Two hospitals want to treat seasickness by habituation: the patient sits and is heaved while watching a virtual sea in a headset.
We are a small metalworking machine builder, and we need a design for this motion sickness simulator seat.

1. Motion: 1.4 m of vertical travel, as a smooth sine at 0.25 Hz over the full travel, with a patient of up to 120 kg. Sessions last half an hour, about ten hours a week.
2. Neither a power cut nor any single failed part of the lift may drop the seat. Staff must be able to bring the patient down without mains.
3. The patient must be held in the seat, must not come free while it moves, and needs a stop control within reach. The room has its own light barrier and operator's stop.
4. Loads: 500 N forwards at the top of the structure behind the head; 600 N down on an arm support; 1,000 N on the restraint; 500 N forwards from one foot; 500 N sideways on the fixed frame at 2 m height; a 100 kg member of staff stepping on the base.
5. Boarding: seat surface no higher than 560 mm. Foot support adjustable by at least 180 mm, and tilting by at least 25 degrees.
6. Room: 2.4 m wide, 2.8 m deep, 3.4 m high, including cables and a tall patient's head. No floor anchors. At most 450 kg without the patient.
7. Supply: 400 V three-phase, with a drive motor of no more than 3.8 kW. The control cabinet stands apart.
8. The graphics computer (194 x 450 x 380 mm high, 8 kg) stands on the machine. Its headset cable must run unbroken to the seat.
9. Five a year, as a middle-priced product. There is no budget for moulds, and special tooling must stay at one or two cheap items.

## Design

**What the wave asks for**

A sine of ±0.7 m at 0.25 Hz peaks at 2π × 0.25 × 0.7 = 1.10 m/s and 1.73 m/s². I estimate the moving seat and its frame at 75 kg, so 195 kg moves with the patient. The lift must push 195 × (9.81 + 1.73) = 2.25 kN, and do it for half an hour, so I size by rated torque and not by peak.

**Where to put the lift**

A scissor under the seat is the obvious compact choice. To rise from 0.25 to 1.65 m it needs arms of about 1.9 m, which lie at 7.5 degrees at the bottom. A horizontal actuator would then need 2.25 / tan 7.5° = 17 kN. That rules it out.

A single column behind the seat would stand clear of the seat frame, with its guide about 0.45 m behind the load, and two guide blocks would share 1.0 kNm. With two columns, 1,000 mm apart, the seat back nests between them and the lever drops to about 0.31 m. That is 700 Nm on four blocks 350 mm apart, or 1 kN each. It also gives a second belt and a second brake, which the single-failure rule needs. I take two columns.

No bar can join the column tops directly, because the hoop and the patient's head pass between them. A U of side walls and rear rails ties them instead, with a 45 degree brace on each side. For 500 N sideways at 2 m, one brace alone would carry about 2.3 kN.

With no anchors, the floor rails run 1.5 m ahead of the columns. Their front feet stand at 1.40 m and the footrest at 1.12 m, so a load on the footrest stays inside the feet. Tipping is met: even with all 395 kg at the patient's place, 1.15 m behind those feet, 4.5 kNm stands against 500 N × 2.7 m = 1.35 kNm at the raised hoop; sideways it is 3.8 against 1.0.

**Belts, one motor, two shafts**

A ball screw fails on whirling. With a 28 mm root over 2.5 m it whirls at about 850 rpm, while even a 32 mm lead needs 2,060 rpm. Toothed belts have no such limit. A 50 AT10 belt on 20 teeth moves 200 mm a turn.

Two motors kept level by software could rack the seat after a fault. One motor with a 20 mm shaft to each column cannot, as long as the shafts and belts hold. The load needs 2.25 kN × 31.8 mm = 72 Nm at the pulleys. A 15 Nm, 3.8 kW servo through a 7:1 right-angle gearbox at 90% gives 94.5 Nm rated and 189 Nm peak; the gearbox is good for 140 and 210. At 2,500 rpm the seat runs at 1.19 m/s, 8% over the need.

Each strand is tightened to 3 kN. Motor peak puts 2.97 kN into each belt, so the slack side just stays tight. Each pulley then loads its two 6204 bearings with 3 kN apiece. That is roughly 6,000 h of rated life per bearing, and with eight of them I treat them as service parts.

The coupling hubs on the link shafts clamp without keys, so the two belts can be phased until both carry the seat.

**When something breaks**

The motor brake holds 20 Nm against 195 × 9.81 × 0.0318 / 7 = 8.7 Nm. If a belt parts, it still holds only the other column, so each slider also carries a spring-applied rail clamp of 2 kN. Two hold the 1.91 kN weight twice over; one has only 5% in hand on an estimated mass, so I don't count on it alone. An encoder on each upper pulley is compared with the motor's, and a difference of 5 mm drops both clamps.

A battery keeps 24 V alive. In a power cut the drive slows the seat to rest at 3 m/s², and the brakes then fall in. For rescue the battery lifts the clamps, and a cord over a sheave in the right wall lifts the motor brake. If the gearbox has broken, though, only the clamps hold the seat, and lifting them would drop the patient. The 5 mm difference that drops the clamps therefore also locks out the rescue button, after a belt parts too, and the controller stores that fault through a power cut. A hand hoist that takes the seat's weight first has to be worked out.

Above the working stroke the final limit trips 15 mm out and leaves 135 mm. Gravity alone won't stop an empty seat in that, because the motor's rotor drives on like ½ × 4.5 kg × (37 × 7 / 31.8)² = 150 kg at the seat. The motor brake has to do it, with 20 Nm × 7 / 31.8 mm = 4.4 kN. Once it grips it needs about 31 mm from 1.19 m/s, which leaves some 0.09 s for it to fall in. Below, two 170 J shock absorbers meet the floor 95 mm under boarding height, as the sliders meet their foam buffers. If only the lower limit trips and the motor brake has not gripped by then, a full seat and rotor bring ½ × 345 kg × 1.19² + 1.91 kN × 105 mm = 445 J, too much for their 340. The controller's speed watch must drop the motor brake earlier; its threshold has to be worked out.

**Getting the seat low**

The motor lies in the base under a lid at 180 mm. The seat frame may sink 95 mm free and 25 mm cushioned, and I keep 3 mm over the lid. That puts the 12 mm deck's top at 315 mm. Risers and a bought sports seat bring the surface to about 480 mm, and 504 mm at the front edge.

The moving frame is welded from 6061. Beside a weld I allow 110 MPa. The cross tube, 80 x 40 x 3, sees 1.125 kN × 0.4 m over 9.2 cm³ = 49 MPa taken alone; the deck carries the last 55 mm out to the side gussets. The wave swings that stress by 15 MPa some 470,000 times a year, so the welds' fatigue life has yet to be worked out. The hoop behind the head is 30 x 6 tube: 250 N a leg × 805 mm over 2.31 cm³ = 87 MPa, again ignoring the armrests that prop it. An armrest sees 600 N × 546 / 4 over the same section, 35 MPa. Welding pulls the two carriage plates out of line, so their backs are milled afterwards, and their slots give 1.5 mm each way for the columns' spacing.

**Holding the patient**

A padded stainless bar swings down over the shoulders. Two friction pivots hold it where it is left: four washers × 800 N × 0.35 × 8.7 mm = 9.7 Nm, against an estimated 3.5 Nm of weight. A crotch strap draws it onto the patient and ends in an interlock, whose solenoid lets go only at rest at boarding height; staff also have a key. The strap's buckle has a lock on its cam: a hand can draw the strap tighter, but only a staff key lets it out. The 1,000 N pull acts ahead of the switch's front screw, which therefore takes about 1.5 kN straight into the leg beam. The stop button sits on the left armrest post, seen from the front, by the patient's right hand.

The footrest slides 200 mm on that beam and tilts from -4 to 30 degrees. Its block is only 50 mm long and the plate's pivot is 112 mm above the beam's middle, so a push on the plate tends to jam it. It has to be moved by the clamp lever at beam level.

**Making five a year**

The frame is slotted 6063 profile, sawn, with screws into tapped cores. Panels are laser-cut 5052, flat wherever possible. Housings, sliders and clamps are milled. The column, 110 x 100, has an open front room for the slider and a closed rear one for the belt's return, with the rail seat milled after sawing. That section and the 105 x 120 floor rail may each need an extrusion die, which uses up the tooling allowance. Guides, belts, gearbox, servo and seat are bought.

**Cables and order of work**

A drag chain behind the seat carries two cables: an 8 mm control cable, and the headset's, unbroken from the computer on the right wing of the base. The cabinet's cables and the chain's control cable plug into six sockets at the rear; the computer has its own mains lead.

The columns are built on the bench, screwed to their posts and tensioned. The geared motor then drops in from above, and lifts out again with the columns standing. The wings and panels follow, then the seat frame, drive cover, shock absorbers, bar, footrest and chain. A new belt is drawn in by the old one. The drive cover comes off only with the seat raised or the shock absorbers out.

**Check against the brief**

1. Stroke 1.4 m, 1.10 m/s, 120 kg: met, with 2.97 kN rated against 2.25 for the seat and 0.26 for the motor's own rotor.
2. No drop, and rescue: provided for, except a rescue after the gearbox or a belt breaks, which is missed until the hoist is worked out; the reaction times of clamps and motor brake, and the power cut, to be tested on every machine.
3. Interlock and stop: met. The interlock does not watch the strap's cam buckle, and plain cam buckles are made to open by hand. This one's cam is therefore locked, and only a staff key lets it out; that a patient cannot slacken it is to be tested.
4. Hoop and armrest: the tubes hold, at 87 and 35 MPa; the 6 mm lids under the hoop's feet, which take up to 201 Nm each, must be worked out, thickened if need be, and tested. Restraint: to be proof-pulled. One-foot push: to be tested; between the end stops only the clamp lever holds the slide, and only friction holds the plate's tilt, so the grip of both must be calculated first. Sideways push: the brace is strong enough; its fittings' grip on the slots and the sway at the column tops to be tested. Stepping on the base: the joist, 80 mm high, sees 981 N × 500 / 4 = 123 Nm and holds, but the 3 mm cover spans 280 mm beside it and will sag visibly; to be tested. The thin lid over the drive must not be stepped on: missed there. It must be thicker and rest on joists across the two sills, beside the motor and screwed down after it, with its top still at 180 mm; the sizes, and the room over motor and couplings, have to be worked out.
5. Seat at 504 mm, its side bolsters just under 560, 200 mm of slide, 34 degrees of tilt: met.
6. 2.12 m wide, 2.45 m deep with cables, 2.87 m high; a tall patient's head reaches about 3.05 m in an overrun: met. Mass: the pieces add up to about 395 kg, 55 under the limit; to be weighed.
7. 400 V, 3.8 kW, separate cabinet: met, with the drive capped at 3.8 kW, since 15 Nm at 2,500 rpm would be 3.93. At full speed the seat takes only 1.91 × 1.10 / 0.9 = 2.3 kW.
8. Computer and unbroken cable: met; the case overhangs the base by 20 mm.
9. No moulds: met. Dies and price: not costed; both need quotes before release.

**No patient until rescue and lid are changed**

The model that follows has neither the hoist nor the stronger lid yet. Those two hold up its release, and so do the buckle's test, the quotes and the sums still open above; the motor's cap and the lock on the rescue button are settings, made before the first run.

design.py (build123d, millimetres) builds the pieces and their assembly, and ends with product, the parts list, where each made piece names the folder of its shop programs. Its other words: bodies: what moves as one, the first standing still; joins: how the copies of a body hold; joints: a tree, each at 0 in the pose drawn; stops: copies that meet at the end of a range; loops: pins that close a linkage; couples: gears, screws, belts and cables; cables: drawn only; order: each copy with the way it comes from, and how far; show: about six seconds of the product at work; bends: pressed aside as the other moves; carries: the load of its use; yearly: how many are made in a year; spec: the ratings, loads, sizes and flows of such a product; drives: what moves each axis; tools: tool points with their payload; unit: two parts of one bought reducer or screw. Part 1 of 5:

FILE: design.py
"""Seasickness simulator: a seat that heaves 1.4 m on two belt-driven columns.

x is to the right, the seat faces -y, y = 0 is the face of the columns and z = 0 the floor.
"""

import math
from collections import defaultdict
from functools import cache
from typing import NamedTuple

from build123d import *


X, Y, Z = Vector(1, 0, 0), Vector(0, 1, 0), Vector(0, 0, 1)
SIDES = (-1, 1)
CUT = Mode.SUBTRACT

# Metric screws: pitch, tap drill and clearance hole; head diameter, head height and key
PITCH = {3: 0.5, 4: 0.7, 5: 0.8, 6: 1, 8: 1.25}
TAP_DRILL = {3: 2.5, 4: 3.3, 5: 4.2, 6: 5, 8: 6.8}
CLEAR = {3: 3.4, 4: 4.5, 5: 5.5, 6: 6.6, 8: 9}
CAP_HEAD = {3: (5.5, 3, 2.5), 4: (7, 4, 3), 5: (8.5, 5, 4), 6: (10, 6, 5), 8: (13, 8, 6)}
BUTTON_HEAD = {4: (7.6, 2.2, 2.5), 5: (9.5, 2.75, 3), 6: (10.5, 3.3, 4), 8: (14, 4.4, 5)}
SUNK_HEAD = {6: (13.44, 3.72, 4)}
SET_KEY = {5: 2.5, 6: 3}
DOWELS = {"Dowel": (6, 16), "Guide pin": (8, 40), "Stop pin": (8, 28), "Cross pin": (5, 40)}
WASHER, WASHER_T, WIDE_WASHER = {6: (12, 6.4), 8: (16, 8.4)}, 1.6, (15, 5.3, 2)

# Slotted profile, series 40, slot 8: outlines as (half width, depth)
CELL, WEB, CORE_BOSS, CORE_THREAD = 40, 2.5, 15, 28
SLOT_LIP, SLOT_DEPTH = 3, 12
SLOT = [(4.1, 0), (4.1, SLOT_LIP), (10, SLOT_LIP), (10, 8.6), (6.6, SLOT_DEPTH)]
SLOT_SHELL = [(12.5, 0), (12.5, 9.6), (7.6, 14.5)]
SLOT_NUT, SLOT_NUT_LENGTH = [(9.7, SLOT_LIP), (9.7, 8.2), (7.4, 10.5)], 16
HEAD_POCKET = 14

# Heave: the working stroke, the free run below and above it, and the cushioned run after that
STROKE = 1400
OVERTRAVEL, TOP_OVERTRAVEL, CUSHION = 95, 150, 25

# Base
BASE_BOTTOM, RAIL_W, RAIL_H, RAIL_INNER = 25, 105, 120, 940
RAIL_FRONT, BASE_FRONT, BASE_REAR = -1500, -20, 800
RAIL_X, RAIL_SLOT = RAIL_INNER + RAIL_W / 2, (RAIL_W - CELL) / 2
BASE_TOP, SILL_TOP = BASE_BOTTOM + RAIL_H, BASE_BOTTOM + CELL
SILL_Z, SILL_CELLS = BASE_BOTTOM + CELL / 2, 4
SILL_YS = (BASE_FRONT + 2 * CELL, BASE_REAR - 2 * CELL)
STUB_YS = (BASE_FRONT + CELL / 2, BASE_REAR - CELL / 2)
SILL_FOOT_X, RAIL_FOOT_YS, FOOT_D, FOOT_STEM_IN, RAIL_SLEEVE_D = 240, (-1400, 700), 60, 25, 12
SHEET, WING_SHEET, SHEET_BEND, SKIRT_BOTTOM = 2, 3, 2, 28
WING_TOP = BASE_TOP + WING_SHEET
WING_JOIST_X = 640
COVER_TOP, COVER_HALF, COVER_EAR = 180, 430, 452
COVER_BROW, COVER_BROW_REACH = 443, 90
COVER_RIM, COVER_RIM_YS = 20, (100, 780)
GUARD_D, GUARD_H, GUARD_X = 25, 110, 431  # pillars that shut the finger gap between cover and housing

# Columns
COLUMN_X, COLUMN_W, COLUMN_D = 500, 110, 100
COLUMN_WALL, COLUMN_LIP, COLUMN_MOUTH, COLUMN_BACK = 6, 6, 46, 4
KERF_W, KERF_DEPTH = 2, 6  # for the gap seals
HOUSING_H, AXLE_OFFSET, AXLE_Y, TENSION_GAP = 175, 45, COLUMN_D / 2, 5
COLUMN_BOTTOM = SILL_TOP + HOUSING_H
BUFFER_D, BUFFER_H, BUFFER_AT = 20, 35, (38, 21)
SLIDER_BOTTOM, SLIDER_LENGTH = COLUMN_BOTTOM + BUFFER_H + OVERTRAVEL, 700
SLIDER_TOP = SLIDER_BOTTOM + SLIDER_LENGTH
HEAD_BOTTOM = SLIDER_TOP + STROKE + TOP_OVERTRAVEL + BUFFER_H
HEAD_TOP = HEAD_BOTTOM + HOUSING_H
COLUMN_LENGTH = HEAD_BOTTOM - TENSION_GAP - COLUMN_BOTTOM
DRIVE_Z, RETURN_Z = SILL_TOP + AXLE_OFFSET, HEAD_TOP - AXLE_OFFSET
COLUMN_SCREW_ZS = (350, 900, 1300, 1800, 2250, 2600)
PORT_X, PORT_Y, PORT_BOSS, PORT_DEPTH, PORT_SCREW_IN, PIN_SEAT = 44, 78, 37, 30, 12, 14  # pins between column and housings
STRIP_W, STRIP_T, STRIP_SCREW_X, STRIP_SCREW_IN, STRIP_TOP_HOLE = 60, 3, 20, 12, 9
TENSION_PLATE_T, TENSION_ROOM, TENSION_X = 15, 12, 42

# Guide: size 25 profile rail to ISO 12090, M6 at 60 pitch
GUIDE_W, GUIDE_H, GUIDE_PITCH, GUIDE_SEAT, GUIDE_WEB, GUIDE_SINK = 23, 22, 60, 67, 10, 9
GUIDE_BOTTOM, GUIDE_HOLES, GUIDE_GROOVE, GUIDE_SHOULDER = COLUMN_BOTTOM + 5, 38, GUIDE_W + 0.2, 2
GUIDE_ZS = [GUIDE_BOTTOM + GUIDE_PITCH * (k + 0.5) for k in range(GUIDE_HOLES)]
BLOCK_W, BLOCK_H, BLOCK_LENGTH, BLOCK_BODY, BLOCK_HOLES = 48, 36, 84, 58, 35
CARRIAGE_MID, BLOCK_SPAN = 720, 350
BLOCK_ZS = [CARRIAGE_MID + side * BLOCK_SPAN / 2 for side in SIDES]
CATCH_W, CATCH_LENGTH, CATCH_GLAND = 86, 130, 9
NIPPLE_Y, NIPPLE_DROP, GREASE_HOLE = GUIDE_SEAT - BLOCK_H + 7, (BLOCK_LENGTH + BLOCK_BODY) / 4, 12

# Belt drive: 50 AT10 on 20 teeth
BELT_W, BELT_PITCH, BELT_TEETH, BELT_BACK, BELT_ROOT = 50, 10, 20, 1.1, 0.9
TOOTH_H, TOOTH_TIP, TOOTH_FLANK, GROOVE_FLANK = 2.5, 5, 25, 30
PITCH_R = BELT_PITCH * BELT_TEETH / (2 * math.pi)
BELT_Y = AXLE_Y - PITCH_R
PULLEY_W, PULLEY_FLANGE, PULLEY_BORE = 56, 68, 22
BEARING_BORE, BEARING_D, BEARING_W, BEARING_IN = 20, 47, 14, 32  # 6204
BEARING_OUT, BEARING_FLOAT = BEARING_IN + BEARING_W, 0.1
BEARING_SEAT = BEARING_OUT + BEARING_FLOAT
BELT_ROOM_D, BELT_ROOM_DEPTH, BELT_SLOT, SHAFT_OPENING = PULLEY_FLANGE + 1, 30, 12, 34  # too close behind the belt for a tooth to jump
HOUSING_SCREWS, HOUSING_DOWELS = [(12, 12), (88, 12), (AXLE_Y, 150)], [(7, 100), (93, 100)]
HOUSING_MOUNT_ZS, HOUSING_MOUNT_SINK, ENCODER_HOLES, BEARING_COVER_D = (90, 130), 30, 58, 70
COLLAR_D, STUB_D, STUB_END, LINK_D, LINK_START = 26, 19, 100, 20, 1
COUPLING_D, COUPLING_HUB, COUPLING_GAP, COUPLING_SCREW, COUPLING_SEAT = 65, 35, 20, 22, 12  # jaw coupling size 28
COUPLING_SCREW_ROWS = {STUB_D: (0,), LINK_D: (-8.5, 8.5)}
LINK_LENGTH = COLUMN_X - STUB_END - COUPLING_GAP - LINK_START
KEY_W, KEY_SEAT, LONG_KEY, SHORT_KEY, KEY_FROM_END = 6, 3.5, 45, 28, 17  # DIN 6885 A
MAGNET_D, MAGNET_H = 6, 3

# Slider and belt clamp
SLIDER_HALF, SLIDER_FLOOR, SLIDER_BACK = 43, 22, GUIDE_SEAT - BLOCK_H
RIB_W, RIB_LENGTH, RIB_TAPER, RIB_NOSE, JAW_HALF, JAW_GROOVES = 12, 426, 22, 2, 26, 12
RIB_X, RIB_BOTTOM, RIB_TOP = SLIDER_HALF - RIB_W / 2, CARRIAGE_MID - RIB_LENGTH / 2, CARRIAGE_MID + RIB_LENGTH / 2
CATCH_LEAD_Z, CATCH_LEAD_HOLE, CATCH_LEAD_NOTCH, CATCH_LEAD_D = 575, 8, 9, 3.2
JAW_LENGTH, JAW_T, JAW_SCREW_X, JAW_SCREW_PITCH = JAW_GROOVES * BELT_PITCH, 13, 34, 45
JAW_PLATE = JAW_LENGTH + BELT_PITCH
JAW_ZS = (SLIDER_BOTTOM + JAW_PLATE / 2, SLIDER_TOP - JAW_PLATE / 2)
JAW_SCREWS = [(side * JAW_SCREW_X, k * JAW_SCREW_PITCH) for side in SIDES for k in (-1, 0, 1)]

# Servo: 130 flange, spigot 110, M8 on a 145 circle, shaft 22; right-angle gearbox
MOTOR_FLANGE, MOTOR_SPIGOT, MOTOR_CIRCLE, MOTOR_SHAFT, MOTOR_Y = 130, 110, 145, 22, 154
MOTOR_LENGTH, MOTOR_FLANGE_T, BRAKE_LENGTH, MOTOR_ENCODER_LENGTH = 240, 14, 55, 40
MOTOR_NM, MOTOR_PEAK_NM, MOTOR_RPM, GEAR_RATIO, GEAR_EFFICIENCY = 15, 30, 2500, 7, 0.9
MOTOR_HOLES = [(a * MOTOR_CIRCLE / 8**0.5, b * MOTOR_CIRCLE / 8**0.5) for a in SIDES for b in SIDES]
GEARBOX_FEET, GEARBOX_FOOT_T = [(side * 62, y) for side in SIDES for y in (0, 80)], 10

# Enclosure
FRAME_HALF, WALL_TOP, SEAM = 1.5 * CELL, 2205, 1
FRONT_POST_Y, REAR_POST_Y = COLUMN_D + CELL / 2, BASE_REAR - CELL / 2
POST_TOP = HEAD_TOP + TENSION_ROOM
WALL_IN, WALL_OUT = COLUMN_X - FRAME_HALF - SHEET, COLUMN_X + FRAME_HALF + SHEET
SIDE_SEAMS, REAR_SEAMS = (WING_TOP, 750, 1460, WALL_TOP), (320, 605, 1120, 1635, WALL_TOP)
RUNG_ZS = [z - CELL / 2 for z in SIDE_SEAMS[1:]]
RUNG_LENGTH, RUNG_SCREW_YS = REAR_POST_Y - FRONT_POST_Y - CELL, (395, 645)
OUTER_FRONT, INNER_FRONT, PANEL_EDGE, PANEL_MID_ZS = 45, 70, 20, (330, 1160, 1910)
REAR_WALL_Y, REAR_RAIL_ZS = 680, (340, 1075, 1615, 2145)
UPRIGHT_X, UPRIGHT_Y = WALL_IN - CELL / 2, REAR_WALL_Y + SHEET + CELL / 2
WINDOW = (205, 360, 1750, 2030)
SHEAVE_Y, SHEAVE_Z, SHEAVE_D = 320, 1870, 150
HAND_HOLE, KNOB_Z, KNOB_D = (185, 305, 1510, 1690), 1620, 32  # in the right outer skin
CONNECTOR_SCREW, CONNECTOR_SEAT = 43, 4
BRACE_SHIFT = CELL / 8**0.5
BRACE_TOE = RAIL_X + RAIL_SLOT - CONNECTOR_SCREW
BRACE_RUN = BRACE_TOE - WALL_OUT
BRACE_HEAD = WING_TOP + BRACE_RUN
WING_SCREWS = [(580, STUB_YS[0]), (795, STUB_YS[0]), (590, STUB_YS[1]), (760, STUB_YS[1])]
WING_RAIL_SCREWS = [(RAIL_X + RAIL_SLOT, 0), (RAIL_X + RAIL_SLOT, 390), (RAIL_X - RAIL_SLOT, STUB_YS[1])]
FASCIA_XS, FASCIA_TOP_Z = (COLUMN_X - STRIP_SCREW_X, RAIL_INNER - PANEL_EDGE), BASE_TOP - CELL / 2
COVER_SCREW_XS, LID_SCREW_XS, SOCKET_FLANGE = (-440, -120, 120, 440), (-380, 0, 380), 30
SOCKET_XS, SOCKET_Z, SOCKET_D, SOCKET_PANEL_SCREW_XS = (160, 100, 40, -15, -260, -320), 115, 25, (-380, -120, 120, 380)
VENT_D, VENT_Z, VENT_XS = 8, 160, [*range(-400, -200, 20), *range(-20, 420, 20)]
EARTH_AT = (205, SILL_YS[1] + CELL / 2)

# Junction board on the socket panel
BOARD_W, BOARD_H, BOARD_T, BOARD_X, BOARD_Z, STANDOFF = 160, 80, 1.6, -120, 122, 8
BOARD_HOLES = [(a * (BOARD_W / 2 - 5), b * (BOARD_H / 2 - 5)) for a in SIDES for b in SIDES]
BOARD_PLUGS = {"J1": (-30, -20), **{f"J{k + 2}": (24 * (k - 2), 27) for k in range(5)}, "J7": (48, -20)}

# Inductive switches: side and height. The final limits trip 15 outside the working stroke; the low left switch backs up
# the lower one
SWITCHES = [(-1, 310), (-1, 2045), (1, 390), (1, 1780), (1, 1845)]
SWITCH_Y, SWITCH_HOLES, SWITCH_BASE, SWITCH_HEAD = 17, 24, 17, 31
SENSOR_D, SENSOR_OUT, SENSOR_GAP = 16, 26, 3

# Carriage
DECK_TOP, DECK_T, DECK_HALF, DECK_REAR, DECK_FRONT = 315, 12, 565, -10, -266
TONGUE_HALF, TONGUE_FRONT, TONGUE_R = 305, -494, 35
DECK_UNDER = DECK_TOP - DECK_T
PLATE_W, PLATE_H, PLATE_T = 130, 650, 10
PLATE_SCREW_ZS = [CARRIAGE_MID + dz for dz in (-185, -45, 45, 185)]
CATCH_RELEASE_Z = PLATE_SCREW_ZS[1]
PLATE_SLOT_PLAY, PLATE_POCKET, PLATE_POCKET_DEPTH = 1.5, 11, 6
TIE_BASE_Z, CLIP_X, CLIP_Z = 343, COLUMN_X - COLUMN_W / 2 - 5, 535
GUSSET_H, GUSSET_TOE, GUSSET_TIP = 315, 12, 22
FLAG_W, FLAG_D, FLAG_BOTTOM, FLAG_LENGTH, FLAG_REAR, FLAG_SCREW_ZS = 25, 25, 405, 225, -12, (450, 560)
FLAG_Y, FLAG_SCREW_Y = FLAG_REAR - FLAG_D / 2, -31
TUBE, TUBE_WALL, CROSS_W, CROSS_Y, CROSS_HALF, JOIST_X = 40, 3, 80, -130, 500, 205
BEAM_Z, FRONT_BAR_END = DECK_UNDER - CELL / 2, 238
PEDESTAL_X, PEDESTAL_Y, PEDESTAL_W, PEDESTAL_D, PEDESTAL_WALL = 240, 60, 120, 160, 4
PEDESTAL_TOP, LID_T, PEDESTAL_MARGIN = 490, 6, 6
HOOP_D, HOOP_WALL, HOOP_R, HOOP_X, HOOP_Y, HOOP_TOP = 30, 6, 60, 274, 88, 1295
ARM_Z, POST_Y, COPE_BACK, TIE_ZS = 705, -458, 6, (345, 420, 490)
RIVET_NUT_D, RIVET_NUT_HEAD = 9, 10
SHOCK_X, SHOCK_Y, SHOCK_D = 255, -221, 33
RISER_X, RISER_H, RISER_REAR, RISER_LENGTH, SEAT_BOLT_YS = 160, 60, -45, 380, (-70, -400)
NOSE_HALF, NOSE_SHOULDER, NOSE_TIP, NOSE_SCREW_X, NOSE_SCREW_Y = 263, -552, -650, 146, -590
LATCH_PLATE_W, LATCH_PLATE_D, LATCH_PLATE_T, LATCH_PLATE_Y = 136, 116, 10, -498
LATCH_PLATE_X, LATCH_PLATE_REAR, LATCH_SCREW_X, LATCH_SCREW_Y, LATCH_H = 55, -452, 26, -470, 38
LATCH_STAY_Y, LATCH_SEAT = -535, 6  # the screw that takes the strap's pull into the leg beam
STOP_Z, STOP_BOX, STOP_BASE_D, STOP_LID_D, SADDLE_HOLES = 625, 66, 30, 26, 48
BOX_X, BOX_Z, BOX_HOLES, BOX_W, BOX_H, BOX_GLAND = 268, 425, 84, 60, 68, 14  # junction box on the right pedestal
LINK_BOX_AT, LINK_BOX_SIZE = (220, 88), (58, 92, 22)  # the headset's link box on that pedestal

# Shoulder bar and pads
BAR_D, BAR_WALL, BAR_R, BAR_Z, BAR_Y, BAR_INNER, BAR_BOTTOM = 25, 1.5, 38, 1056, -122, 120, 712
CLAMP_W, CLAMP_H, CLAMP_FRONT, CLAMP_REAR, CLAMP_GAP, CLAMP_SCREW_X = 56, 44, 22, 20, 0.5, 22
LUG_W, LUG_REACH, LUG_END, FRICTION_D, FRICTION_T = 16, 43, 30, 22, 3
EYE_T, EYE_W, EYE_REACH, EYE_TAIL, EYE_COLLAR, EYE_SPIGOT = 10, 22, 40, 12, 6, 20
PIN_D, PIN_HEAD, PIN_WEAR, PIN_THREAD, STOP_PIN_REACH = 12, 5, 2.5, 22, 22
DISC_D, DISC_BORE, DISC_T, DISC_FITTED = 16, 8.2, 0.9, 1.05  # DIN 2093 A16, 1.25 high when free: 800 N as fitted
LUG_IN = HOOP_X - CLAMP_W / 2
BAR_X, PIVOT_Y, BAR_SWING = LUG_IN - FRICTION_T - EYE_T / 2, HOOP_Y - LUG_REACH, 130  # the arms pass inside the hoop
WRAP_YS, KNOT_X, CORD_D = (-5, -65), HOOP_R - HOOP_X + 4, 3
PAD_D, SLEEVE_T, PAD_SLIT, STRAP_W, STRAP_T = 58, 1, 0.6, 36, 2
ARM_PAD, ARM_PAD_REAR, CHEST_PAD, CHEST_PAD_BOTTOM, CHEST_SLEEVE, BELLY_PAD = 470, 72, 265, 743, 248, 146
STRAP_PATH = [(-150, 690), (-182, 636), (-232, 566), (-298, 514), (-382, 500), (-472, 508), (-535, 503), (-566, 472), (-568, 445)]
TONGUE_AT, TONGUE_ANGLE, BUCKLE_Z, BUCKLE_H = (-572, 372), 42, 420, 24

# Footrest
BEAM_REAR, BEAM_FRONT, BEAM_SCREW_YS = CROSS_Y - CROSS_W / 2 - 10, -1164, (-220, -320, -420)
FOOT_Y, FOOT_TRAVEL, FOOT_BLOCK_W, FOOT_BLOCK_L = -1123, 200, 62, 50
FOOT_BLOCK_DOWN, FOOT_BLOCK_UP, LINER, LINER_R, LINER_PLAY = 33, 77, 46, 5.5, 0.3
CHEEK_SCREWS, LINER_SCREW_Z = [(-18, 52), (18, 52), (0, -28)], 18
TILT_Z, TILT_REACH, TILT_RANGE, TILT_SCREW_X, TILT_PIN_X = 395, 30, (-4, 30), 13, 14
FOOTPLATE_W, FOOTPLATE_H, FOOTPLATE_T, FOOTPLATE_R = 384, 130, 10, 20
PEDAL_X, PEDAL_W, PEDAL_UP, PEDAL_DOWN, PEDAL_T, PEDAL_HOLES, PEDAL_HOLE_Z = 94, 110, 160, 102, 18, 48, 13
FOOT_SLOT_X, FOOT_SLOT_W, FOOT_SLOT_H, FOOT_SLOT_Z = 60, 4, 52, -4

# Drag chain
CHAIN_X, CHAIN_PITCH, CHAIN_TURN, CHAIN_W, CHAIN_H, CHAIN_PIN = 208, 60, 30, 60, 30, 10
CHAIN_LINKS, CHAIN_RISING, CHAIN_START, CHAIN_REAR_Y = 20, 13, 445, 652
CHAIN_BEND = 180 // CHAIN_TURN
CHAIN_FRONT_Y = CHAIN_REAR_Y - sum(CHAIN_PITCH * math.sin(math.radians(CHAIN_TURN * k)) for k in range(CHAIN_BEND))
CHAIN_END = CHAIN_START + CHAIN_PITCH * (2 * CHAIN_RISING + CHAIN_BEND - 1 - CHAIN_LINKS)
CHAIN_ARM_Z, CHAIN_ARM_LENGTH, CHAIN_BOLTS, ANCHOR_HOLES, BRACKET_T = 345, 335, 56, 84, 6
CHAIN_CABLES, CHAIN_CABLE_DROP = [(8, 5), (6, -4.5)], 45  # control and headset: diameter and place across

# Seat back, rows up: z, face y, thickness, half width, wing tip y, seam x
BACK_ROWS = [
    (472, -104, 88, 208, -128, 145), (495, -98, 96, 236, -160, 145), (550, -85, 100, 250, -180, 143),
    (620, -68, 98, 247, -172, 141), (690, -50, 94, 238, -146, 140), (765, -30, 88, 228, -112, 140),
    (835, -11, 80, 250, -102, 145), (895, 4, 70, 265, -100, 152), (945, 15, 62, 254, -74, 155),
    (985, 22, 58, 214, -24, 142), (1025, 27, 58, 175, 15, 122), (1080, 28, 62, 152, 24, 102),
    (1130, 30, 64, 130, 31, 84), (1162, 36, 56, 108, 39, 68), (1177, 46, 38, 84, 49, 52), (1183, 56, 18, 52, 57, 32),
]
# Seat cushion, rows forward: y, top z, half width, bolster z, seam x
CUSHION_BOTTOM = 396
CUSHION_ROWS = [
    (-25, 452, 205, 450, 145), (-55, 467, 218, 463, 148), (-110, 469, 226, 465, 150), (-175, 471, 234, 471, 150),
    (-250, 478, 244, 508, 152), (-335, 487, 251, 548, 154), (-410, 496, 252, 557, 157), (-470, 502, 245, 540, 160),
    (-512, 502, 226, 510, 162), (-540, 493, 196, 488, 160), (-555, 474, 174, 464, 154), (-561, 446, 162, 440, 148),
]
HARNESS_SLOT, HARNESS_R, BEZEL = [(22, 950), (130, 940), (94, 1042), (22, 1074)], 19, 12
SEAT_TUBE, SEAT_FRAME = 19, [(165, -58, 472), (170, 3, 760), (172, 40, 930), (128, 57, 1030), (80, 62, 1135)]
RUNNER_H, PAN_HALF, RECLINER_AT = 15, 212, (-62, 500)

# Things that stand on the machine
COMPUTER_X, COMPUTER_Y, COMPUTER_SIZE, COMPUTER_FEET = 968, 18, (194, 450, 370), 10
HEADSET_AT = (462, -170)


# ---------------------------------------------------------------- features


class Bore(NamedTuple):
    """A hole drilled from at, along a direction; depth is that of its full diameter."""

    at: tuple
    along: Vector
    d: float
    depth: float
    tap: float = 0
    tap_depth: float = 0
    countersink: float = 0
    ream: bool = False
    flat: bool = False


def clear(at, along, size, depth, sunk=False):
    return Bore(at, along, CLEAR[size], depth, countersink=SUNK_HEAD[size][0] if sunk else 0)


def tapped(at, along, size, depth, through=False):
    return Bore(at, along, TAP_DRILL[size], depth if through else depth + 2 * PITCH[size], size, depth)


def counterbored(at, along, size, depth, d, seat):
    return [clear(at, along, size, depth), Bore(at, along, d, seat, flat=True)]


def rivet_nut_hole(at, along):
    return Bore(at, along, RIVET_NUT_D, TUBE_WALL, countersink=RIVET_NUT_HEAD)


def through_slot(at, along):
    """For an M8 screw whose head passes the slot's lips and bears on its floor."""
    return [clear(at, along, 8, CELL), Bore(at, along, HEAD_POCKET, SLOT_LIP + 0.5)]


def facing(at, normal, x=None):
    """The place at a point, with its z along normal."""
    return Plane(origin=at, x_dir=x, z_dir=normal).location


def outline(points, plane=Plane.XY):
    """A closed sketch through the points; a third number rounds that corner."""
    edges = rounded_path([Vector(p[0], p[1]) for p in points], [p[2] if len(p) > 2 else 0 for p in points], closed=True)
    face = Face(Wire(edges))
    return plane * (face if face.normal_at().Z > 0 else -face)


def both_sides(half):
    """The half outline and its mirror image in x."""
    return [*half, *((-p[0], *p[1:]) for p in reversed(half) if p[0])]


def rounded_path(corners, radii, closed=False):
    """Lines and arcs through corners."""
    stops = []
    for k, (corner, r) in enumerate(zip(corners, radii)):
        if not r or not closed and k in (0, len(corners) - 1):
            stops.append((corner, None, corner))
            continue
        a, b = (corners[k - 1] - corner).normalized(), (corners[(k + 1) % len(corners)] - corner).normalized()
        half = math.radians(a.get_angle(b)) / 2
        stops.append((corner + a * (r / math.tan(half)), corner + (a + b).normalized() * (r / math.sin(half) - r), corner + b * (r / math.tan(half))))
    edges = []
    for k, (start, middle, end) in enumerate(stops):
        if middle is not None:
            edges.append(Edge.make_three_point_arc(start, middle, end))
        if (closed or k + 1 < len(stops)) and (end - (following := stops[(k + 1) % len(stops)][0])).length > 1e-6:
            edges.append(Edge.make_line(end, following))
    return edges


def block(x0, x1, y0, y1, z0, z1, mode=Mode.ADD):
    with Locations(((x0 + x1) / 2, (y0 + y1) / 2, (z0 + z1) / 2)):
        Box(abs(x1 - x0), abs(y1 - y0), abs(z1 - z0), mode=mode)


def boss(at, along, d, length, mode=Mode.ADD):
    with Locations(facing(at, along)):
        Cylinder(d / 2, length, align=(Align.CENTER, Align.CENTER, Align.MIN), mode=mode)


def turn(profile, mode=Mode.ADD):
    """Revolves (radius, z) about z."""
    revolve(outline(profile, Plane.XZ), Axis.Z, mode=mode)


def drill(holes):
    """Cuts the holes, with their threads at the major diameter."""
    kinds = defaultdict(list)
    for hole in holes:
        kinds[hole[2:]].append(facing(hole.at, hole.along))
    for (d, depth, tap, tap_depth, countersink, _, _), places in kinds.items():
        mouth = [(countersink / 2, 0), (d / 2, (countersink - d) / 2)] if countersink else [((tap or d) / 2, 0)]
        thread = [(tap / 2, tap_depth), (d / 2, tap_depth)] if tap and tap_depth < depth else []
        floor = (tap if tap and not thread else d) / 2
        cutter = Solid.revolve(outline([(0, 0), *mouth, *thread, (floor, depth), (0, depth)], Plane.XZ), 360, Axis.Z)
        add([cutter.moved(place) for place in places], mode=CUT)


def rounded_rectangle(w, h, r, plane=Plane.XY):
    return outline([(a * w / 2, b * h / 2, r) for a, b in ((-1, -1), (1, -1), (1, 1), (-1, 1))], plane)


def hexagon(flats, plane=Plane.XY):
    return outline([(flats / 3**0.5 * math.cos(k * math.pi / 3), flats / 3**0.5 * math.sin(k * math.pi / 3)) for k in range(6)], plane)


def oblong(length, w, plane=Plane.XY):
    return rounded_rectangle(length, w, w / 2, plane)


def disc(d, plane=Plane.XY, bore=0):
    return Face(Wire.make_circle(d / 2, plane), [Wire.make_circle(bore / 2, plane)] if bore else [])


def band(path, thickness, closed=False):
    """A strip of even thickness along a curve in the xy plane."""
    spots = [k / 48 for k in range(48 if closed else 49)]
    sides = [Edge.make_spline([path @ t + (path % t).cross(Z) * (side * thickness / 2) for t in spots], periodic=closed) for side in SIDES]
    if closed:
        inner, outer = sorted(sides, key=lambda e: e.length)
        return Face(Wire([outer]), [Wire([inner])])
    return Face(Wire([*sides, *(Edge.make_line(sides[0] @ t, sides[1] @ t) for t in (0, 1))]))


# ---------------------------------------------------------------- sections and stock


def cells(count):
    return [CELL * (k - (count - 1) / 2) for k in range(count)]


def slotted_section(w, h, across, up, cores=(), webs=()):
    slots = [Location((x, side * h / 2), 90 + 90 * side) for x in across for side in SIDES]
    slots += [Location((side * w / 2, y), 90 * side) for y in up for side in SIDES]
    with BuildSketch() as section:
        Rectangle(w, h)
        Rectangle(w - 2 * WEB, h - 2 * WEB, mode=CUT)
        for x, y, web_w, web_h in [*webs, *((x, 0, CORE_BOSS, CORE_BOSS) for x in cores)]:
            with Locations((x, y)):
                Rectangle(web_w, web_h)
        with Locations(*slots):
            add(outline(both_sides(SLOT_SHELL)))
            add(outline(both_sides(SLOT)), mode=CUT)
        for x in cores:
            with Locations((x, 0)):
                Circle(TAP_DRILL[8] / 2, mode=CUT)
    return section.face()


@cache
def strut_section(count):
    return slotted_section(count * CELL, CELL, cells(count), [0], cores=cells(count))


@cache
def floor_rail_section():
    webs = [(0, 0, WEB, RAIL_H), *((0, side * CELL / 2, RAIL_W, WEB) for side in SIDES)]
    return slotted_section(RAIL_W, RAIL_H, (-RAIL_SLOT, 0, RAIL_SLOT), cells(3), webs=webs)


@cache
def column_section(stock=0):
    """An open front room for slider and guide, and a closed rear one for the belt's return; stock is left on the guide's seat."""
    inside, web_back = COLUMN_W / 2 - COLUMN_WALL, GUIDE_SEAT + GUIDE_WEB
    seat, shoulder = GUIDE_GROOVE / 2 - stock, GUIDE_SEAT - GUIDE_SHOULDER
    with BuildSketch() as section:
        Rectangle(COLUMN_W, COLUMN_D, align=(Align.CENTER, Align.MIN))
        room = [(COLUMN_MOUTH, 0), (COLUMN_MOUTH, COLUMN_LIP), (inside, COLUMN_LIP), (inside, shoulder), (seat, shoulder), (seat, GUIDE_SEAT - stock)]
        add(outline(both_sides(room)), mode=CUT)
        with Locations((0, COLUMN_LIP / 2)):
            Rectangle(2 * (COLUMN_MOUTH + KERF_DEPTH), KERF_W, mode=CUT)
        tunnel = [(14, web_back), (20, web_back - 6), (PORT_BOSS, web_back - 6), (PORT_BOSS, COLUMN_D - 15), (27.5, COLUMN_D - 15), (27.5, COLUMN_D - COLUMN_BACK)]
        add(outline(both_sides(tunnel)), mode=CUT)
        with Locations(*((side * PORT_X, PORT_Y) for side in SIDES)):
            Circle(TAP_DRILL[8] / 2, mode=CUT)
        with Locations(*(Location((side * CELL, COLUMN_D), 180) for side in SIDES)):
            add(outline(both_sides(SLOT)), mode=CUT)
    return section.face()


def box_section(w, h, wall):
    return Face(rounded_rectangle(w, h, 1.5 * wall).outer_wire(), [rounded_rectangle(w - 2 * wall, h - 2 * wall, wall / 2).outer_wire()])


def cut_length(section, length, holes=()):
    """A length of a section along z, drilled."""
    with BuildPart() as bar:
        extrude(section, length, dir=Z)
        drill(holes)
    return bar.part


def cut_plate(shape, thickness, holes=()):
    """A flat piece on z = 0, drilled from its top."""
    return cut_length(shape, thickness, holes)


def bent_tube(corners, d, wall, radius):
    corners = [Vector(c) for c in corners]
    with BuildPart() as tube:
        sweep(disc(d, Plane(corners[0], z_dir=corners[1] - corners[0]), d - 2 * wall), Wire(rounded_path(corners, [radius] * len(corners))))
    return tube.part


def core_taps(xs, length=None):
    """M8 in the cores at the first end, and at the other if the length is given."""
    ends = [(0, Z)] + ([(length, -Z)] if length else [])
    return [tapped((x, 0, z), way, 8, CORE_THREAD) for z, way in ends for x in xs]


# ---------------------------------------------------------------- base and enclosure

RAIL_LENGTH = BASE_REAR - RAIL_FRONT
SILL_CORES, PAIR_OF_CORES = (-1.5 * CELL, 1.5 * CELL), (-CELL, CELL)
RAIL_SCREWS = [(y + dy, SILL_Z) for y in SILL_YS for dy in SILL_CORES] + [(y, SILL_TOP + CELL + dz) for y in STUB_YS for dz in cells(2)]
RAIL_HOLES = [Bore((RAIL_W / 2, z - BASE_BOTTOM - RAIL_H / 2, y - RAIL_FRONT), -X, RAIL_SLEEVE_D + 0.2, RAIL_W) for y, z in RAIL_SCREWS]
RAIL_HOLES += [clear((0, -RAIL_H / 2, y - RAIL_FRONT), Y, 8, FOOT_STEM_IN + 5) for y in RAIL_FOOT_YS]


def make_floor_rail():
    return cut_length(floor_rail_section(), RAIL_LENGTH, RAIL_HOLES)


SILL_LENGTH = 2 * RAIL_INNER
SILL_HOLES = core_taps(SILL_CORES, SILL_LENGTH)
SILL_HOLES += [hole for side in SIDES for dx in PAIR_OF_CORES for hole in through_slot((SILL_CORES[1], -CELL / 2, RAIL_INNER + side * COLUMN_X + dx), Y)]
SILL_HOLES += [clear((SILL_CORES[0], -CELL / 2, RAIL_INNER + side * SILL_FOOT_X), Y, 8, CELL) for side in SIDES]


def make_sill():
    """Lies flat between the floor rails and carries two posts."""
    return cut_length(strut_section(SILL_CELLS), SILL_LENGTH, SILL_HOLES)


BEARER_LENGTH, BEARER_HOLES = RAIL_INNER - WALL_OUT, core_taps(cells(2))
BEARER_HOLES += [hole for x in cells(2) for hole in through_slot((x, -CELL / 2, RAIL_INNER - WING_JOIST_X), Y)]
BEARER_HOLES += [Bore((x, CELL / 2, RAIL_INNER - WING_JOIST_X), -Y, HEAD_POCKET, SLOT_LIP + 0.5) for x in cells(2)]


def make_wing_bearer():
    """The joist's screws go in from either side, so that one piece serves all four corners."""
    return cut_length(strut_section(2), BEARER_LENGTH, BEARER_HOLES)


WING_JOIST_LENGTH = STUB_YS[1] - STUB_YS[0] - CELL
WING_JOIST_HOLES = core_taps(cells(2), WING_JOIST_LENGTH)


def make_wing_joist():
    """Lies on both sills, so that a person may stand on the wing cover."""
    return cut_length(strut_section(2), WING_JOIST_LENGTH, WING_JOIST_HOLES)


FRONT_POST_LENGTH = POST_TOP - SILL_TOP
FRONT_POST_HOLES = [
    *core_taps(PAIR_OF_CORES, FRONT_POST_LENGTH),
    tapped((0, 0, FRONT_POST_LENGTH), -Z, 8, CORE_THREAD),
    *(hole for x in PAIR_OF_CORES for z in RUNG_ZS for hole in through_slot((x, -CELL / 2, z - SILL_TOP), Y)),
    *(clear((x, -CELL / 2, z - SILL_TOP), Y, 8, CELL) for x in PAIR_OF_CORES for z in COLUMN_SCREW_ZS),
]


def make_front_post():
    """Backs a column over its whole height."""
    return cut_length(strut_section(3), FRONT_POST_LENGTH, FRONT_POST_HOLES)


REAR_POST_LENGTH = WALL_TOP - SILL_TOP
REAR_POST_HOLES = core_taps(PAIR_OF_CORES) + [hole for x in PAIR_OF_CORES for z in RUNG_ZS for hole in through_slot((x, CELL / 2, z - SILL_TOP), -Y)]


def make_rear_post():
    return cut_length(strut_section(3), REAR_POST_LENGTH, REAR_POST_HOLES)


RUNG_HOLES = core_taps(PAIR_OF_CORES, RUNG_LENGTH)
CORD_AT, CORD_HOLE = (CELL / 2, SHEAVE_Y + SHEAVE_D / 2), 9  # the brake cord's way down the wall
RUNG_HOLES += [Bore((CORD_AT[0], CELL / 2, CORD_AT[1] - FRONT_POST_Y - CELL / 2), -Y, CORD_HOLE, CELL)]


def make_rung():
    return cut_length(strut_section(3), RUNG_LENGTH, RUNG_HOLES)


UPRIGHT_LENGTH = WALL_TOP - REAR_SEAMS[0]
UPRIGHT_HOLES = [
    *(hole for z in REAR_RAIL_ZS for hole in through_slot((CELL / 2, 0, z - REAR_SEAMS[0]), -X)),
    *(clear((CELL / 2, 0, z - REAR_SEAMS[0]), -X, 8, CELL) for z in RUNG_ZS),
]


def make_rear_upright():
    return cut_length(strut_section(1), UPRIGHT_LENGTH, UPRIGHT_HOLES)


REAR_RAIL_LENGTH = 2 * UPRIGHT_X - CELL
REAR_RAIL_HOLES = core_taps([0], REAR_RAIL_LENGTH)


def make_rear_rail():
    return cut_length(strut_section(1), REAR_RAIL_LENGTH, REAR_RAIL_HOLES)


BRACE_LENGTH = BRACE_RUN * 2**0.5
BRACE_HOLES = core_taps([0], BRACE_LENGTH)


def make_brace():
    return cut_length(strut_section(1), BRACE_LENGTH, BRACE_HOLES)


class Panel(NamedTuple):
    """A flat cover from (u0, v0) to (u1, v1), with its M5 screws, other holes (u, v, d) and window."""

    u0: float
    u1: float
    v0: float
    v1: float
    screws: list
    holes: list = []
    window: tuple = ()
    thickness: float = SHEET


def side_panel(front, level, holes=(), window=()):
    bottom, top = SIDE_SEAMS[level] + SEAM, SIDE_SEAMS[level + 1]
    screws = [(y, z) for y in (FRONT_POST_Y, REAR_POST_Y) for z in (bottom + PANEL_EDGE, PANEL_MID_ZS[level], RUNG_ZS[level])]
    return Panel(front, BASE_REAR, bottom, top, screws + [(y, RUNG_ZS[level]) for y in RUNG_SCREW_YS], list(holes), window)


def inner_panel(level, window=()):
    return side_panel(INNER_FRONT, level, [(UPRIGHT_Y, RUNG_ZS[level], CLEAR[8])], window)


def rear_panel(level, holes=()):
    bottom, top = REAR_SEAMS[level] + SEAM, REAR_SEAMS[level + 1]
    screws = [(side * UPRIGHT_X, z) for side in SIDES for z in (bottom + 2 * PANEL_EDGE, top - 2 * PANEL_EDGE)]
    return Panel(SEAM - WALL_IN, WALL_IN - SEAM, bottom, top, screws + [(0, REAR_RAIL_ZS[level])], list(holes))


ANCHOR_SCREWS = [(CHAIN_X + side * ANCHOR_HOLES / 2, REAR_RAIL_ZS[1]) for side in SIDES]
PANELS = {
    "Outer panel low": side_panel(OUTER_FRONT, 0, [(REAR_POST_Y, BRACE_HEAD + CONNECTOR_SCREW, CLEAR[6])]),
    "Outer panel middle": side_panel(OUTER_FRONT, 1),
    "Outer panel top": side_panel(OUTER_FRONT, 2),
    "Hand hole panel": side_panel(OUTER_FRONT, 2, window=HAND_HOLE),
    "Inner panel low": inner_panel(0),
    "Inner panel middle": inner_panel(1),
    "Inner panel top": inner_panel(2),
    "Window panel": inner_panel(2, WINDOW),
    "Rear panel low": rear_panel(0),
    "Rear panel chain": rear_panel(1, [(x, z, CLEAR[6]) for x, z in ANCHOR_SCREWS]),
    "Rear panel middle": rear_panel(2),
    "Rear panel top": rear_panel(3),
    "Wing cover": Panel(
        WALL_OUT, RAIL_INNER + RAIL_W, BASE_FRONT - SHEET, BASE_REAR, WING_SCREWS + WING_RAIL_SCREWS,
        [(RAIL_X + RAIL_SLOT, REAR_POST_Y, CLEAR[6])], thickness=WING_SHEET,
    ),
    "Fascia": Panel(COVER_EAR + SEAM, RAIL_INNER, SKIRT_BOTTOM, BASE_TOP, [(x, z) for x in FASCIA_XS for z in (SILL_Z, FASCIA_TOP_Z)]),
}


def panel_blank(name):
    """The panel's outline and holes, from its own lower corner."""
    panel = PANELS[name]
    with BuildSketch() as blank:
        Rectangle(panel.u1 - panel.u0, panel.v1 - panel.v0, align=Align.MIN)
        for u, v, d in [*((u, v, CLEAR[5]) for u, v in panel.screws), *panel.holes]:
            with Locations((u - panel.u0, v - panel.v0)):
                Circle(d / 2, mode=CUT)
        if panel.window:
            u0, u1, v0, v1 = panel.window
            with Locations(((u0 + u1) / 2 - panel.u0, (v0 + v1) / 2 - panel.v0)):
                RectangleRounded(u1 - u0, v1 - v0, 3, mode=CUT)
    return blank.face()


def make_panel(name):
    return cut_plate(panel_blank(name), PANELS[name].thickness)


def folded_angle(half, height, reach):
    """A sheet that stands on the xz plane, up to height, and is folded over towards +y."""
    inner, outer = SHEET_BEND, SHEET_BEND + SHEET
    section = [(0, 0), (SHEET, 0), (SHEET, height - SHEET, inner), (reach, height - SHEET), (reach, height), (0, height, outer)]
    extrude(outline(section, Plane.YZ), half, both=True)


COVER_HEIGHT, COVER_REACH = COVER_TOP - SKIRT_BOTTOM, BASE_REAR - BASE_FRONT + 2 * SHEET
COVER_EAR_TOP = COVER_HEIGHT - SHEET - SHEET_BEND - 2
LID_SCREW_Y = BASE_REAR + SHEET - SOCKET_FLANGE / 2 - 3
COVER_FRONT_HOLES = [(x, SILL_Z - SKIRT_BOTTOM, CLEAR[5]) for x in COVER_SCREW_XS]
COVER_TOP_HOLES = [(x, LID_SCREW_Y - BASE_FRONT + SHEET, CLEAR[5]) for x in LID_SCREW_XS]


def make_drive_cover():
    """Front and lid of the bay that holds motor, gearbox and link shafts; its wide brow keeps fingers from the couplings, and two rims keep it from sagging."""
    corner, (start, end) = SHEET + SHEET_BEND, COVER_RIM_YS
    rim = [(-SHEET, 0), (corner, 0, corner), (corner, -COVER_RIM), (SHEET_BEND, -COVER_RIM), (SHEET_BEND, -SHEET, SHEET_BEND), (-SHEET, -SHEET)]
    with BuildPart() as cover:
        folded_angle(COVER_HALF, COVER_HEIGHT, COVER_REACH)
        folded_angle(COVER_BROW, COVER_HEIGHT, COVER_BROW_REACH)
        for side in SIDES:
            section = [(side * (COVER_HALF + x), COVER_HEIGHT + z, *r) for x, z, *r in rim]
            extrude(outline(section, Plane.XZ.offset(-start)), end - start, dir=Y)
        block(-COVER_EAR, COVER_EAR, 0, SHEET, 0, COVER_EAR_TOP)
        drill([Bore((x, 0, z), Y, d, SHEET) for x, z, d in COVER_FRONT_HOLES])
        drill([Bore((x, y, COVER_HEIGHT), -Z, d, SHEET) for x, y, d in COVER_TOP_HOLES])
    return cover.part


SOCKET_PANEL_HEIGHT, STANDOFF_D, CLINCH_D = COVER_HEIGHT - SHEET, 4.2, 6.4
SOCKET_FRONT_HOLES = [
    *((-x, SILL_Z - SKIRT_BOTTOM, CLEAR[5]) for x in SOCKET_PANEL_SCREW_XS),
    *((-x, SOCKET_Z - SKIRT_BOTTOM, SOCKET_D + 0.4) for x in SOCKET_XS),
    *((-x, VENT_Z - SKIRT_BOTTOM, VENT_D) for x in VENT_XS),
    *((-BOARD_X - u, BOARD_Z + v - SKIRT_BOTTOM, STANDOFF_D) for u, v in BOARD_HOLES),
]
SOCKET_TOP_HOLES = [(-x, BASE_REAR + SHEET - LID_SCREW_Y, CLINCH_D) for x in LID_SCREW_XS]


def make_socket_panel():
    """Closes the drive bay at the rear, lets the motor's heat out, and carries the sockets and the board."""
    with BuildPart() as panel:
        folded_angle(COVER_HALF, SOCKET_PANEL_HEIGHT, SOCKET_FLANGE)
        drill([Bore((x, 0, z), Y, d, SHEET) for x, z, d in SOCKET_FRONT_HOLES])
        drill([Bore((x, y, SOCKET_PANEL_HEIGHT), -Z, d, SHEET) for x, y, d in SOCKET_TOP_HOLES])
    return panel.part


def make_junction_board():
    return cut_plate(rounded_rectangle(BOARD_W, BOARD_H, 2), BOARD_T, [Bore((u, v, BOARD_T), -Z, 3.2, BOARD_T) for u, v in BOARD_HOLES])


# ---------------------------------------------------------------- columns


PORT_SCREW_ZS = (PORT_SCREW_IN, COLUMN_LENGTH - PORT_SCREW_IN)
GREASE_ZS = [z - NIPPLE_DROP for z in BLOCK_ZS]


def column_holes(side):
    """Guide rail, switches, the housings' pins with their set screws, and the holes through which the blocks are greased at boarding height."""
    guide = [tapped((0, GUIDE_SEAT, z - COLUMN_BOTTOM), Y, 6, GUIDE_WEB, through=True) for z in GUIDE_ZS]
    heights = [z + dz * SWITCH_HOLES / 2 for at, z in SWITCHES if at == side for dz in SIDES]
    switches = [tapped((side * COLUMN_W / 2, SWITCH_Y, z - COLUMN_BOTTOM), -X * side, 4, COLUMN_WALL, through=True) for z in heights]
    ports = [Bore((hand * PORT_X, PORT_Y, z), way, 8.1, PORT_DEPTH, ream=True) for hand in SIDES for z, way in ((0, Z), (COLUMN_LENGTH, -Z))]
    locks = [tapped((hand * COLUMN_W / 2, PORT_Y, z), -X * hand, 6, 9, through=True) for hand in SIDES for z in PORT_SCREW_ZS]
    grease = [Bore((COLUMN_W / 2, NIPPLE_Y, z - COLUMN_BOTTOM), -X, GREASE_HOLE, COLUMN_WALL) for z in GREASE_ZS]
    return guide + switches + ports + locks + grease


def make_column(side):
    return cut_length(column_section(), COLUMN_LENGTH, column_holes(side))


HOUSING_FRONT_ZS = (FASCIA_TOP_Z - SILL_TOP, HOUSING_H - STRIP_SCREW_IN)
STRIP_LOW_Z, STRIP_HIGH_ZS = SILL_TOP + HOUSING_FRONT_ZS[1], [HEAD_TOP - z for z in HOUSING_FRONT_ZS]
STRIP_BOTTOM = STRIP_LOW_Z - STRIP_SCREW_IN
STRIP_LENGTH = STRIP_HIGH_ZS[0] + STRIP_SCREW_IN - STRIP_BOTTOM
STRIP_ROWS = [(STRIP_LOW_Z, CLEAR[5]), *((z, STRIP_TOP_HOLE) for z in STRIP_HIGH_ZS)]
STRIP_HOLES = [Bore((side * STRIP_SCREW_X, -STRIP_T / 2, z - STRIP_BOTTOM), Y, d, STRIP_T) for z, d in STRIP_ROWS for side in SIDES]


def make_cover_strip():
    """Closes the column's face, and passes between the slider's ribs; it is stretched to 2 kN between the housings."""
    return cut_length(rounded_rectangle(STRIP_W, STRIP_T, 0), STRIP_LENGTH, STRIP_HOLES)


def housing_edge_holes(side):
    """Post screws, cover strip, fascia, buffer, tension screw and guide pin."""
    mounts = [hole for z in HOUSING_MOUNT_ZS for hole in counterbored((side * CELL, 0, z), Y, 8, COLUMN_D, HEAD_POCKET, HOUSING_MOUNT_SINK)]
    front = [tapped((side * STRIP_SCREW_X, 0, z), Y, 5, 9.5) for z in HOUSING_FRONT_ZS]
    ends = [tapped((side * BUFFER_AT[0], BUFFER_AT[1], HOUSING_H), -Z, 6, 14), tapped((side * TENSION_X, AXLE_Y, 0), Z, 8, 15)]
    return mounts + front + ends + [Bore((side * PORT_X, PORT_Y, HOUSING_H), -Z, 8, PIN_SEAT + 1, ream=True)]


def housing_joint_holes(side):
    """In the face where the halves meet: the half at +x is drilled through, the other one tapped."""
    screws = [clear((0, y, z), X, 6, COLUMN_W / 2) if side > 0 else tapped((0, y, z), -X, 6, 15) for y, z in HOUSING_SCREWS]
    return screws + [Bore((0, y, z), X * side, 6, 9, ream=True) for y, z in HOUSING_DOWELS]


def housing_outer_holes(side):
    heads = [Bore((COLUMN_W / 2, y, z), -X, 11, 6.5, flat=True) for y, z in HOUSING_SCREWS if side > 0]
    return heads + [tapped((side * COLUMN_W / 2, AXLE_Y + dy * ENCODER_HOLES / 2, AXLE_OFFSET), -X * side, 4, 9) for dy in SIDES]


def make_housing(side):
    """One half of the end housing that carries a pulley."""
    way, r = X * side, BELT_ROOM_D / 2
    with BuildPart() as half:
        block(0, side * COLUMN_W / 2, 0, COLUMN_D, 0, HOUSING_H)
        boss((0, AXLE_Y, AXLE_OFFSET), way, BELT_ROOM_D, BELT_ROOM_DEPTH, CUT)
        for strand in SIDES:
            block(0, side * BELT_ROOM_DEPTH, AXLE_Y + strand * r, AXLE_Y + strand * (r - BELT_SLOT), AXLE_OFFSET, HOUSING_H, CUT)
        seat = [(0, BELT_ROOM_DEPTH), (BEARING_D / 2 + 0.5, BELT_ROOM_DEPTH), (BEARING_D / 2, BELT_ROOM_DEPTH + 0.5), (BEARING_D / 2, BEARING_SEAT)]
        seat += [(SHAFT_OPENING / 2, BEARING_SEAT), (SHAFT_OPENING / 2, COLUMN_W / 2), (0, COLUMN_W / 2)]
        revolve(outline(seat, Plane((0, AXLE_Y, AXLE_OFFSET), x_dir=Y, z_dir=Y.cross(way))), Axis((0, AXLE_Y, AXLE_OFFSET), X), mode=CUT)
        drill(housing_joint_holes(side) + housing_outer_holes(side) + housing_edge_holes(side))
    return half.part


def bearing_cover_blank():
    with BuildSketch() as blank:
        Circle(BEARING_COVER_D / 2)
        with GridLocations(ENCODER_HOLES, 0, 2, 1):
            Circle(CLEAR[4] / 2, mode=CUT)
    return blank.face()


def make_bearing_cover():
    """Closes a housing's opening where neither shaft nor encoder does."""
    return cut_plate(bearing_cover_blank(), SHEET)

def shaft_profile(driven):
    """(radius, z) from the outer end: journal, collar, pulley seat, journal and the stub for the coupling."""
    journal, collar, seat, stub, c = BEARING_BORE / 2 + 0.006, COLLAR_D / 2, PULLEY_BORE / 2 - 0.01, STUB_D / 2 - 0.01, 0.5
    shaft = [(journal - c, -BEARING_OUT), (journal, c - BEARING_OUT), (journal, -BEARING_IN), (collar, -BEARING_IN), (collar, -PULLEY_W / 2)]
    shaft += [(seat, -PULLEY_W / 2), (seat, BEARING_IN - 1 - c), (seat - c, BEARING_IN - 1), (journal, BEARING_IN - 1), (journal, BEARING_OUT - c)]
    return shaft + ([(stub, BEARING_OUT), (stub, STUB_END - c), (stub - c, STUB_END)] if driven else [(journal - c, BEARING_OUT)])


def keyway(z, d, length):
    extrude(oblong(length, KEY_W, Plane((d / 2 - KEY_SEAT, 0, z), x_dir=Z, z_dir=X)), KEY_W, mode=CUT)


DRIVE_KEYWAYS = [(0, PULLEY_BORE, LONG_KEY), (STUB_END - KEY_FROM_END, STUB_D, SHORT_KEY)]
LINK_KEYWAYS = [(LONG_KEY / 2 + 5, LINK_D, LONG_KEY)]


def make_pulley_shaft(driven):
    """The lower pulley's shaft has a stub for the coupling, the upper one, of non-magnetic steel, a recess for the encoder's magnet."""
    profile = shaft_profile(driven)
    with BuildPart() as shaft:
        turn([(0, profile[0][1]), *profile, (0, profile[-1][1])])
        for seat in DRIVE_KEYWAYS[: 1 + driven]:
            keyway(*seat)
        if not driven:
            boss((0, 0, -BEARING_OUT), Z, MAGNET_D + 0.1, MAGNET_H, CUT)
    return shaft.part


def make_link_shaft():
    """Bright bar from the gearbox's hollow shaft to a coupling."""
    with BuildPart() as shaft:
        boss((0, 0, 0), Z, LINK_D, LINK_LENGTH)
        chamfer(shaft.edges().filter_by(GeomType.CIRCLE), 0.5)
        for seat in LINK_KEYWAYS:
            keyway(*seat)
    return shaft.part


JAW_TOP, JAW_FLOOR = BELT_Y + BELT_ROOT, BELT_Y + BELT_ROOT + TOOTH_H
JAW_GROOVE_ZS = [[z - SLIDER_BOTTOM + BELT_PITCH * (k - (JAW_GROOVES - 1) / 2) for k in range(JAW_GROOVES)] for z in JAW_ZS]
RUNNER_SCREWS = [(a * BLOCK_HOLES / 2, z + b * BLOCK_HOLES / 2) for z in (*BLOCK_ZS, CARRIAGE_MID) for a in SIDES for b in SIDES]
SLIDER_WEB, SLIDER_DEPTH, RIB_THREAD = SLIDER_BACK - SLIDER_FLOOR, SLIDER_BACK - DECK_REAR, 15
SLIDER_HOLES = [
    *(tapped((side * RIB_X, DECK_REAR, z - SLIDER_BOTTOM), Y, 6, RIB_THREAD) for side in SIDES for z in PLATE_SCREW_ZS),
    *(tapped((x, SLIDER_FLOOR, z + dz - SLIDER_BOTTOM), Y, 6, SLIDER_WEB, through=True) for z in JAW_ZS for x, dz in JAW_SCREWS),
    *(clear((x, SLIDER_FLOOR, z - SLIDER_BOTTOM), Y, 6, SLIDER_WEB, sunk=True) for x, z in RUNNER_SCREWS),
    *(Bore((side * RIB_X, SLIDER_BACK, CATCH_LEAD_Z - SLIDER_BOTTOM), -Y, CATCH_LEAD_HOLE, SLIDER_DEPTH) for side in SIDES),
    *(clear((side * RIB_X, SLIDER_BACK, CATCH_RELEASE_Z - SLIDER_BOTTOM), -Y, 6, SLIDER_DEPTH - RIB_THREAD) for side in SIDES),
]


def rib_outline(side):
    """(x, z) on the slider: a wedge at each end lifts the gap seal's lip."""
    inner, low, high = SLIDER_HALF - RIB_W, RIB_BOTTOM - SLIDER_BOTTOM, RIB_TOP - SLIDER_BOTTOM
    points = [(inner, low), (inner + RIB_NOSE, low), (SLIDER_HALF, low + RIB_TAPER), (SLIDER_HALF, high - RIB_TAPER), (inner + RIB_NOSE, high), (inner, high)]
    return [(side * x, z) for x, z in points]


def make_slider():
    """Rides on the ball blocks, takes a belt end at each of its own, and reaches the carriage plate by two ribs, inside which the rail clamp's lead comes out."""
    flank, lead = TOOTH_H * math.tan(math.radians(GROOVE_FLANK)), CATCH_LEAD_Z - SLIDER_BOTTOM
    with BuildPart() as slider:
        block(-SLIDER_HALF, SLIDER_HALF, SLIDER_FLOOR, SLIDER_BACK, 0, SLIDER_LENGTH)
        for side in SIDES:
            extrude(outline(rib_outline(side), Plane.XZ.offset(-DECK_REAR)), SLIDER_FLOOR - DECK_REAR, dir=Y)
        block(-SLIDER_HALF, SLIDER_HALF, DECK_REAR, DECK_REAR + CATCH_LEAD_NOTCH, lead - CATCH_LEAD_HOLE / 2 - 1, lead + CATCH_LEAD_HOLE / 2 + 1, CUT)
        for z in JAW_ZS:
            block(-BELT_W / 2, BELT_W / 2, JAW_TOP, SLIDER_FLOOR, z - SLIDER_BOTTOM - JAW_LENGTH / 2, z - SLIDER_BOTTOM + JAW_LENGTH / 2)
        groove = [(JAW_TOP, -TOOTH_TIP / 2 - flank), (JAW_FLOOR, -TOOTH_TIP / 2), (JAW_FLOOR, TOOTH_TIP / 2), (JAW_TOP, TOOTH_TIP / 2 + flank)]
        extrude([outline(groove, Plane((0, 0, z), x_dir=Y, z_dir=X)) for jaw in JAW_GROOVE_ZS for z in jaw], JAW_HALF, both=True, mode=CUT)
        drill(SLIDER_HOLES)
    return slider.part


JAW_CHANNEL = SLIDER_FLOOR - BELT_Y + BELT_BACK
JAW_HOLES = [clear((x, y, JAW_T), -Z, 6, JAW_T, sunk=True) for x, y in JAW_SCREWS]


def make_belt_clamp():
    """Holds one end of the belt down in twelve of the slider's teeth, and meets the buffers flush with the slider."""
    with BuildPart() as clamp:
        block(-SLIDER_HALF, SLIDER_HALF, -JAW_PLATE / 2, JAW_PLATE / 2, 0, JAW_T)
        block(-JAW_HALF, JAW_HALF, -JAW_PLATE / 2, JAW_PLATE / 2, 0, JAW_CHANNEL, CUT)
        drill(JAW_HOLES)
    return clamp.part


TENSION_HOLES = [clear((x, FRONT_POST_Y, TENSION_PLATE_T), -Z, 8, TENSION_PLATE_T) for x in cells(3)]
TENSION_HOLES += [clear((side * TENSION_X, AXLE_Y, TENSION_PLATE_T), -Z, 8, TENSION_PLATE_T) for side in SIDES]
TENSION_OUTLINE = both_sides([(FRAME_HALF, 0, 5), (FRAME_HALF, COLUMN_D + CELL, 5)])
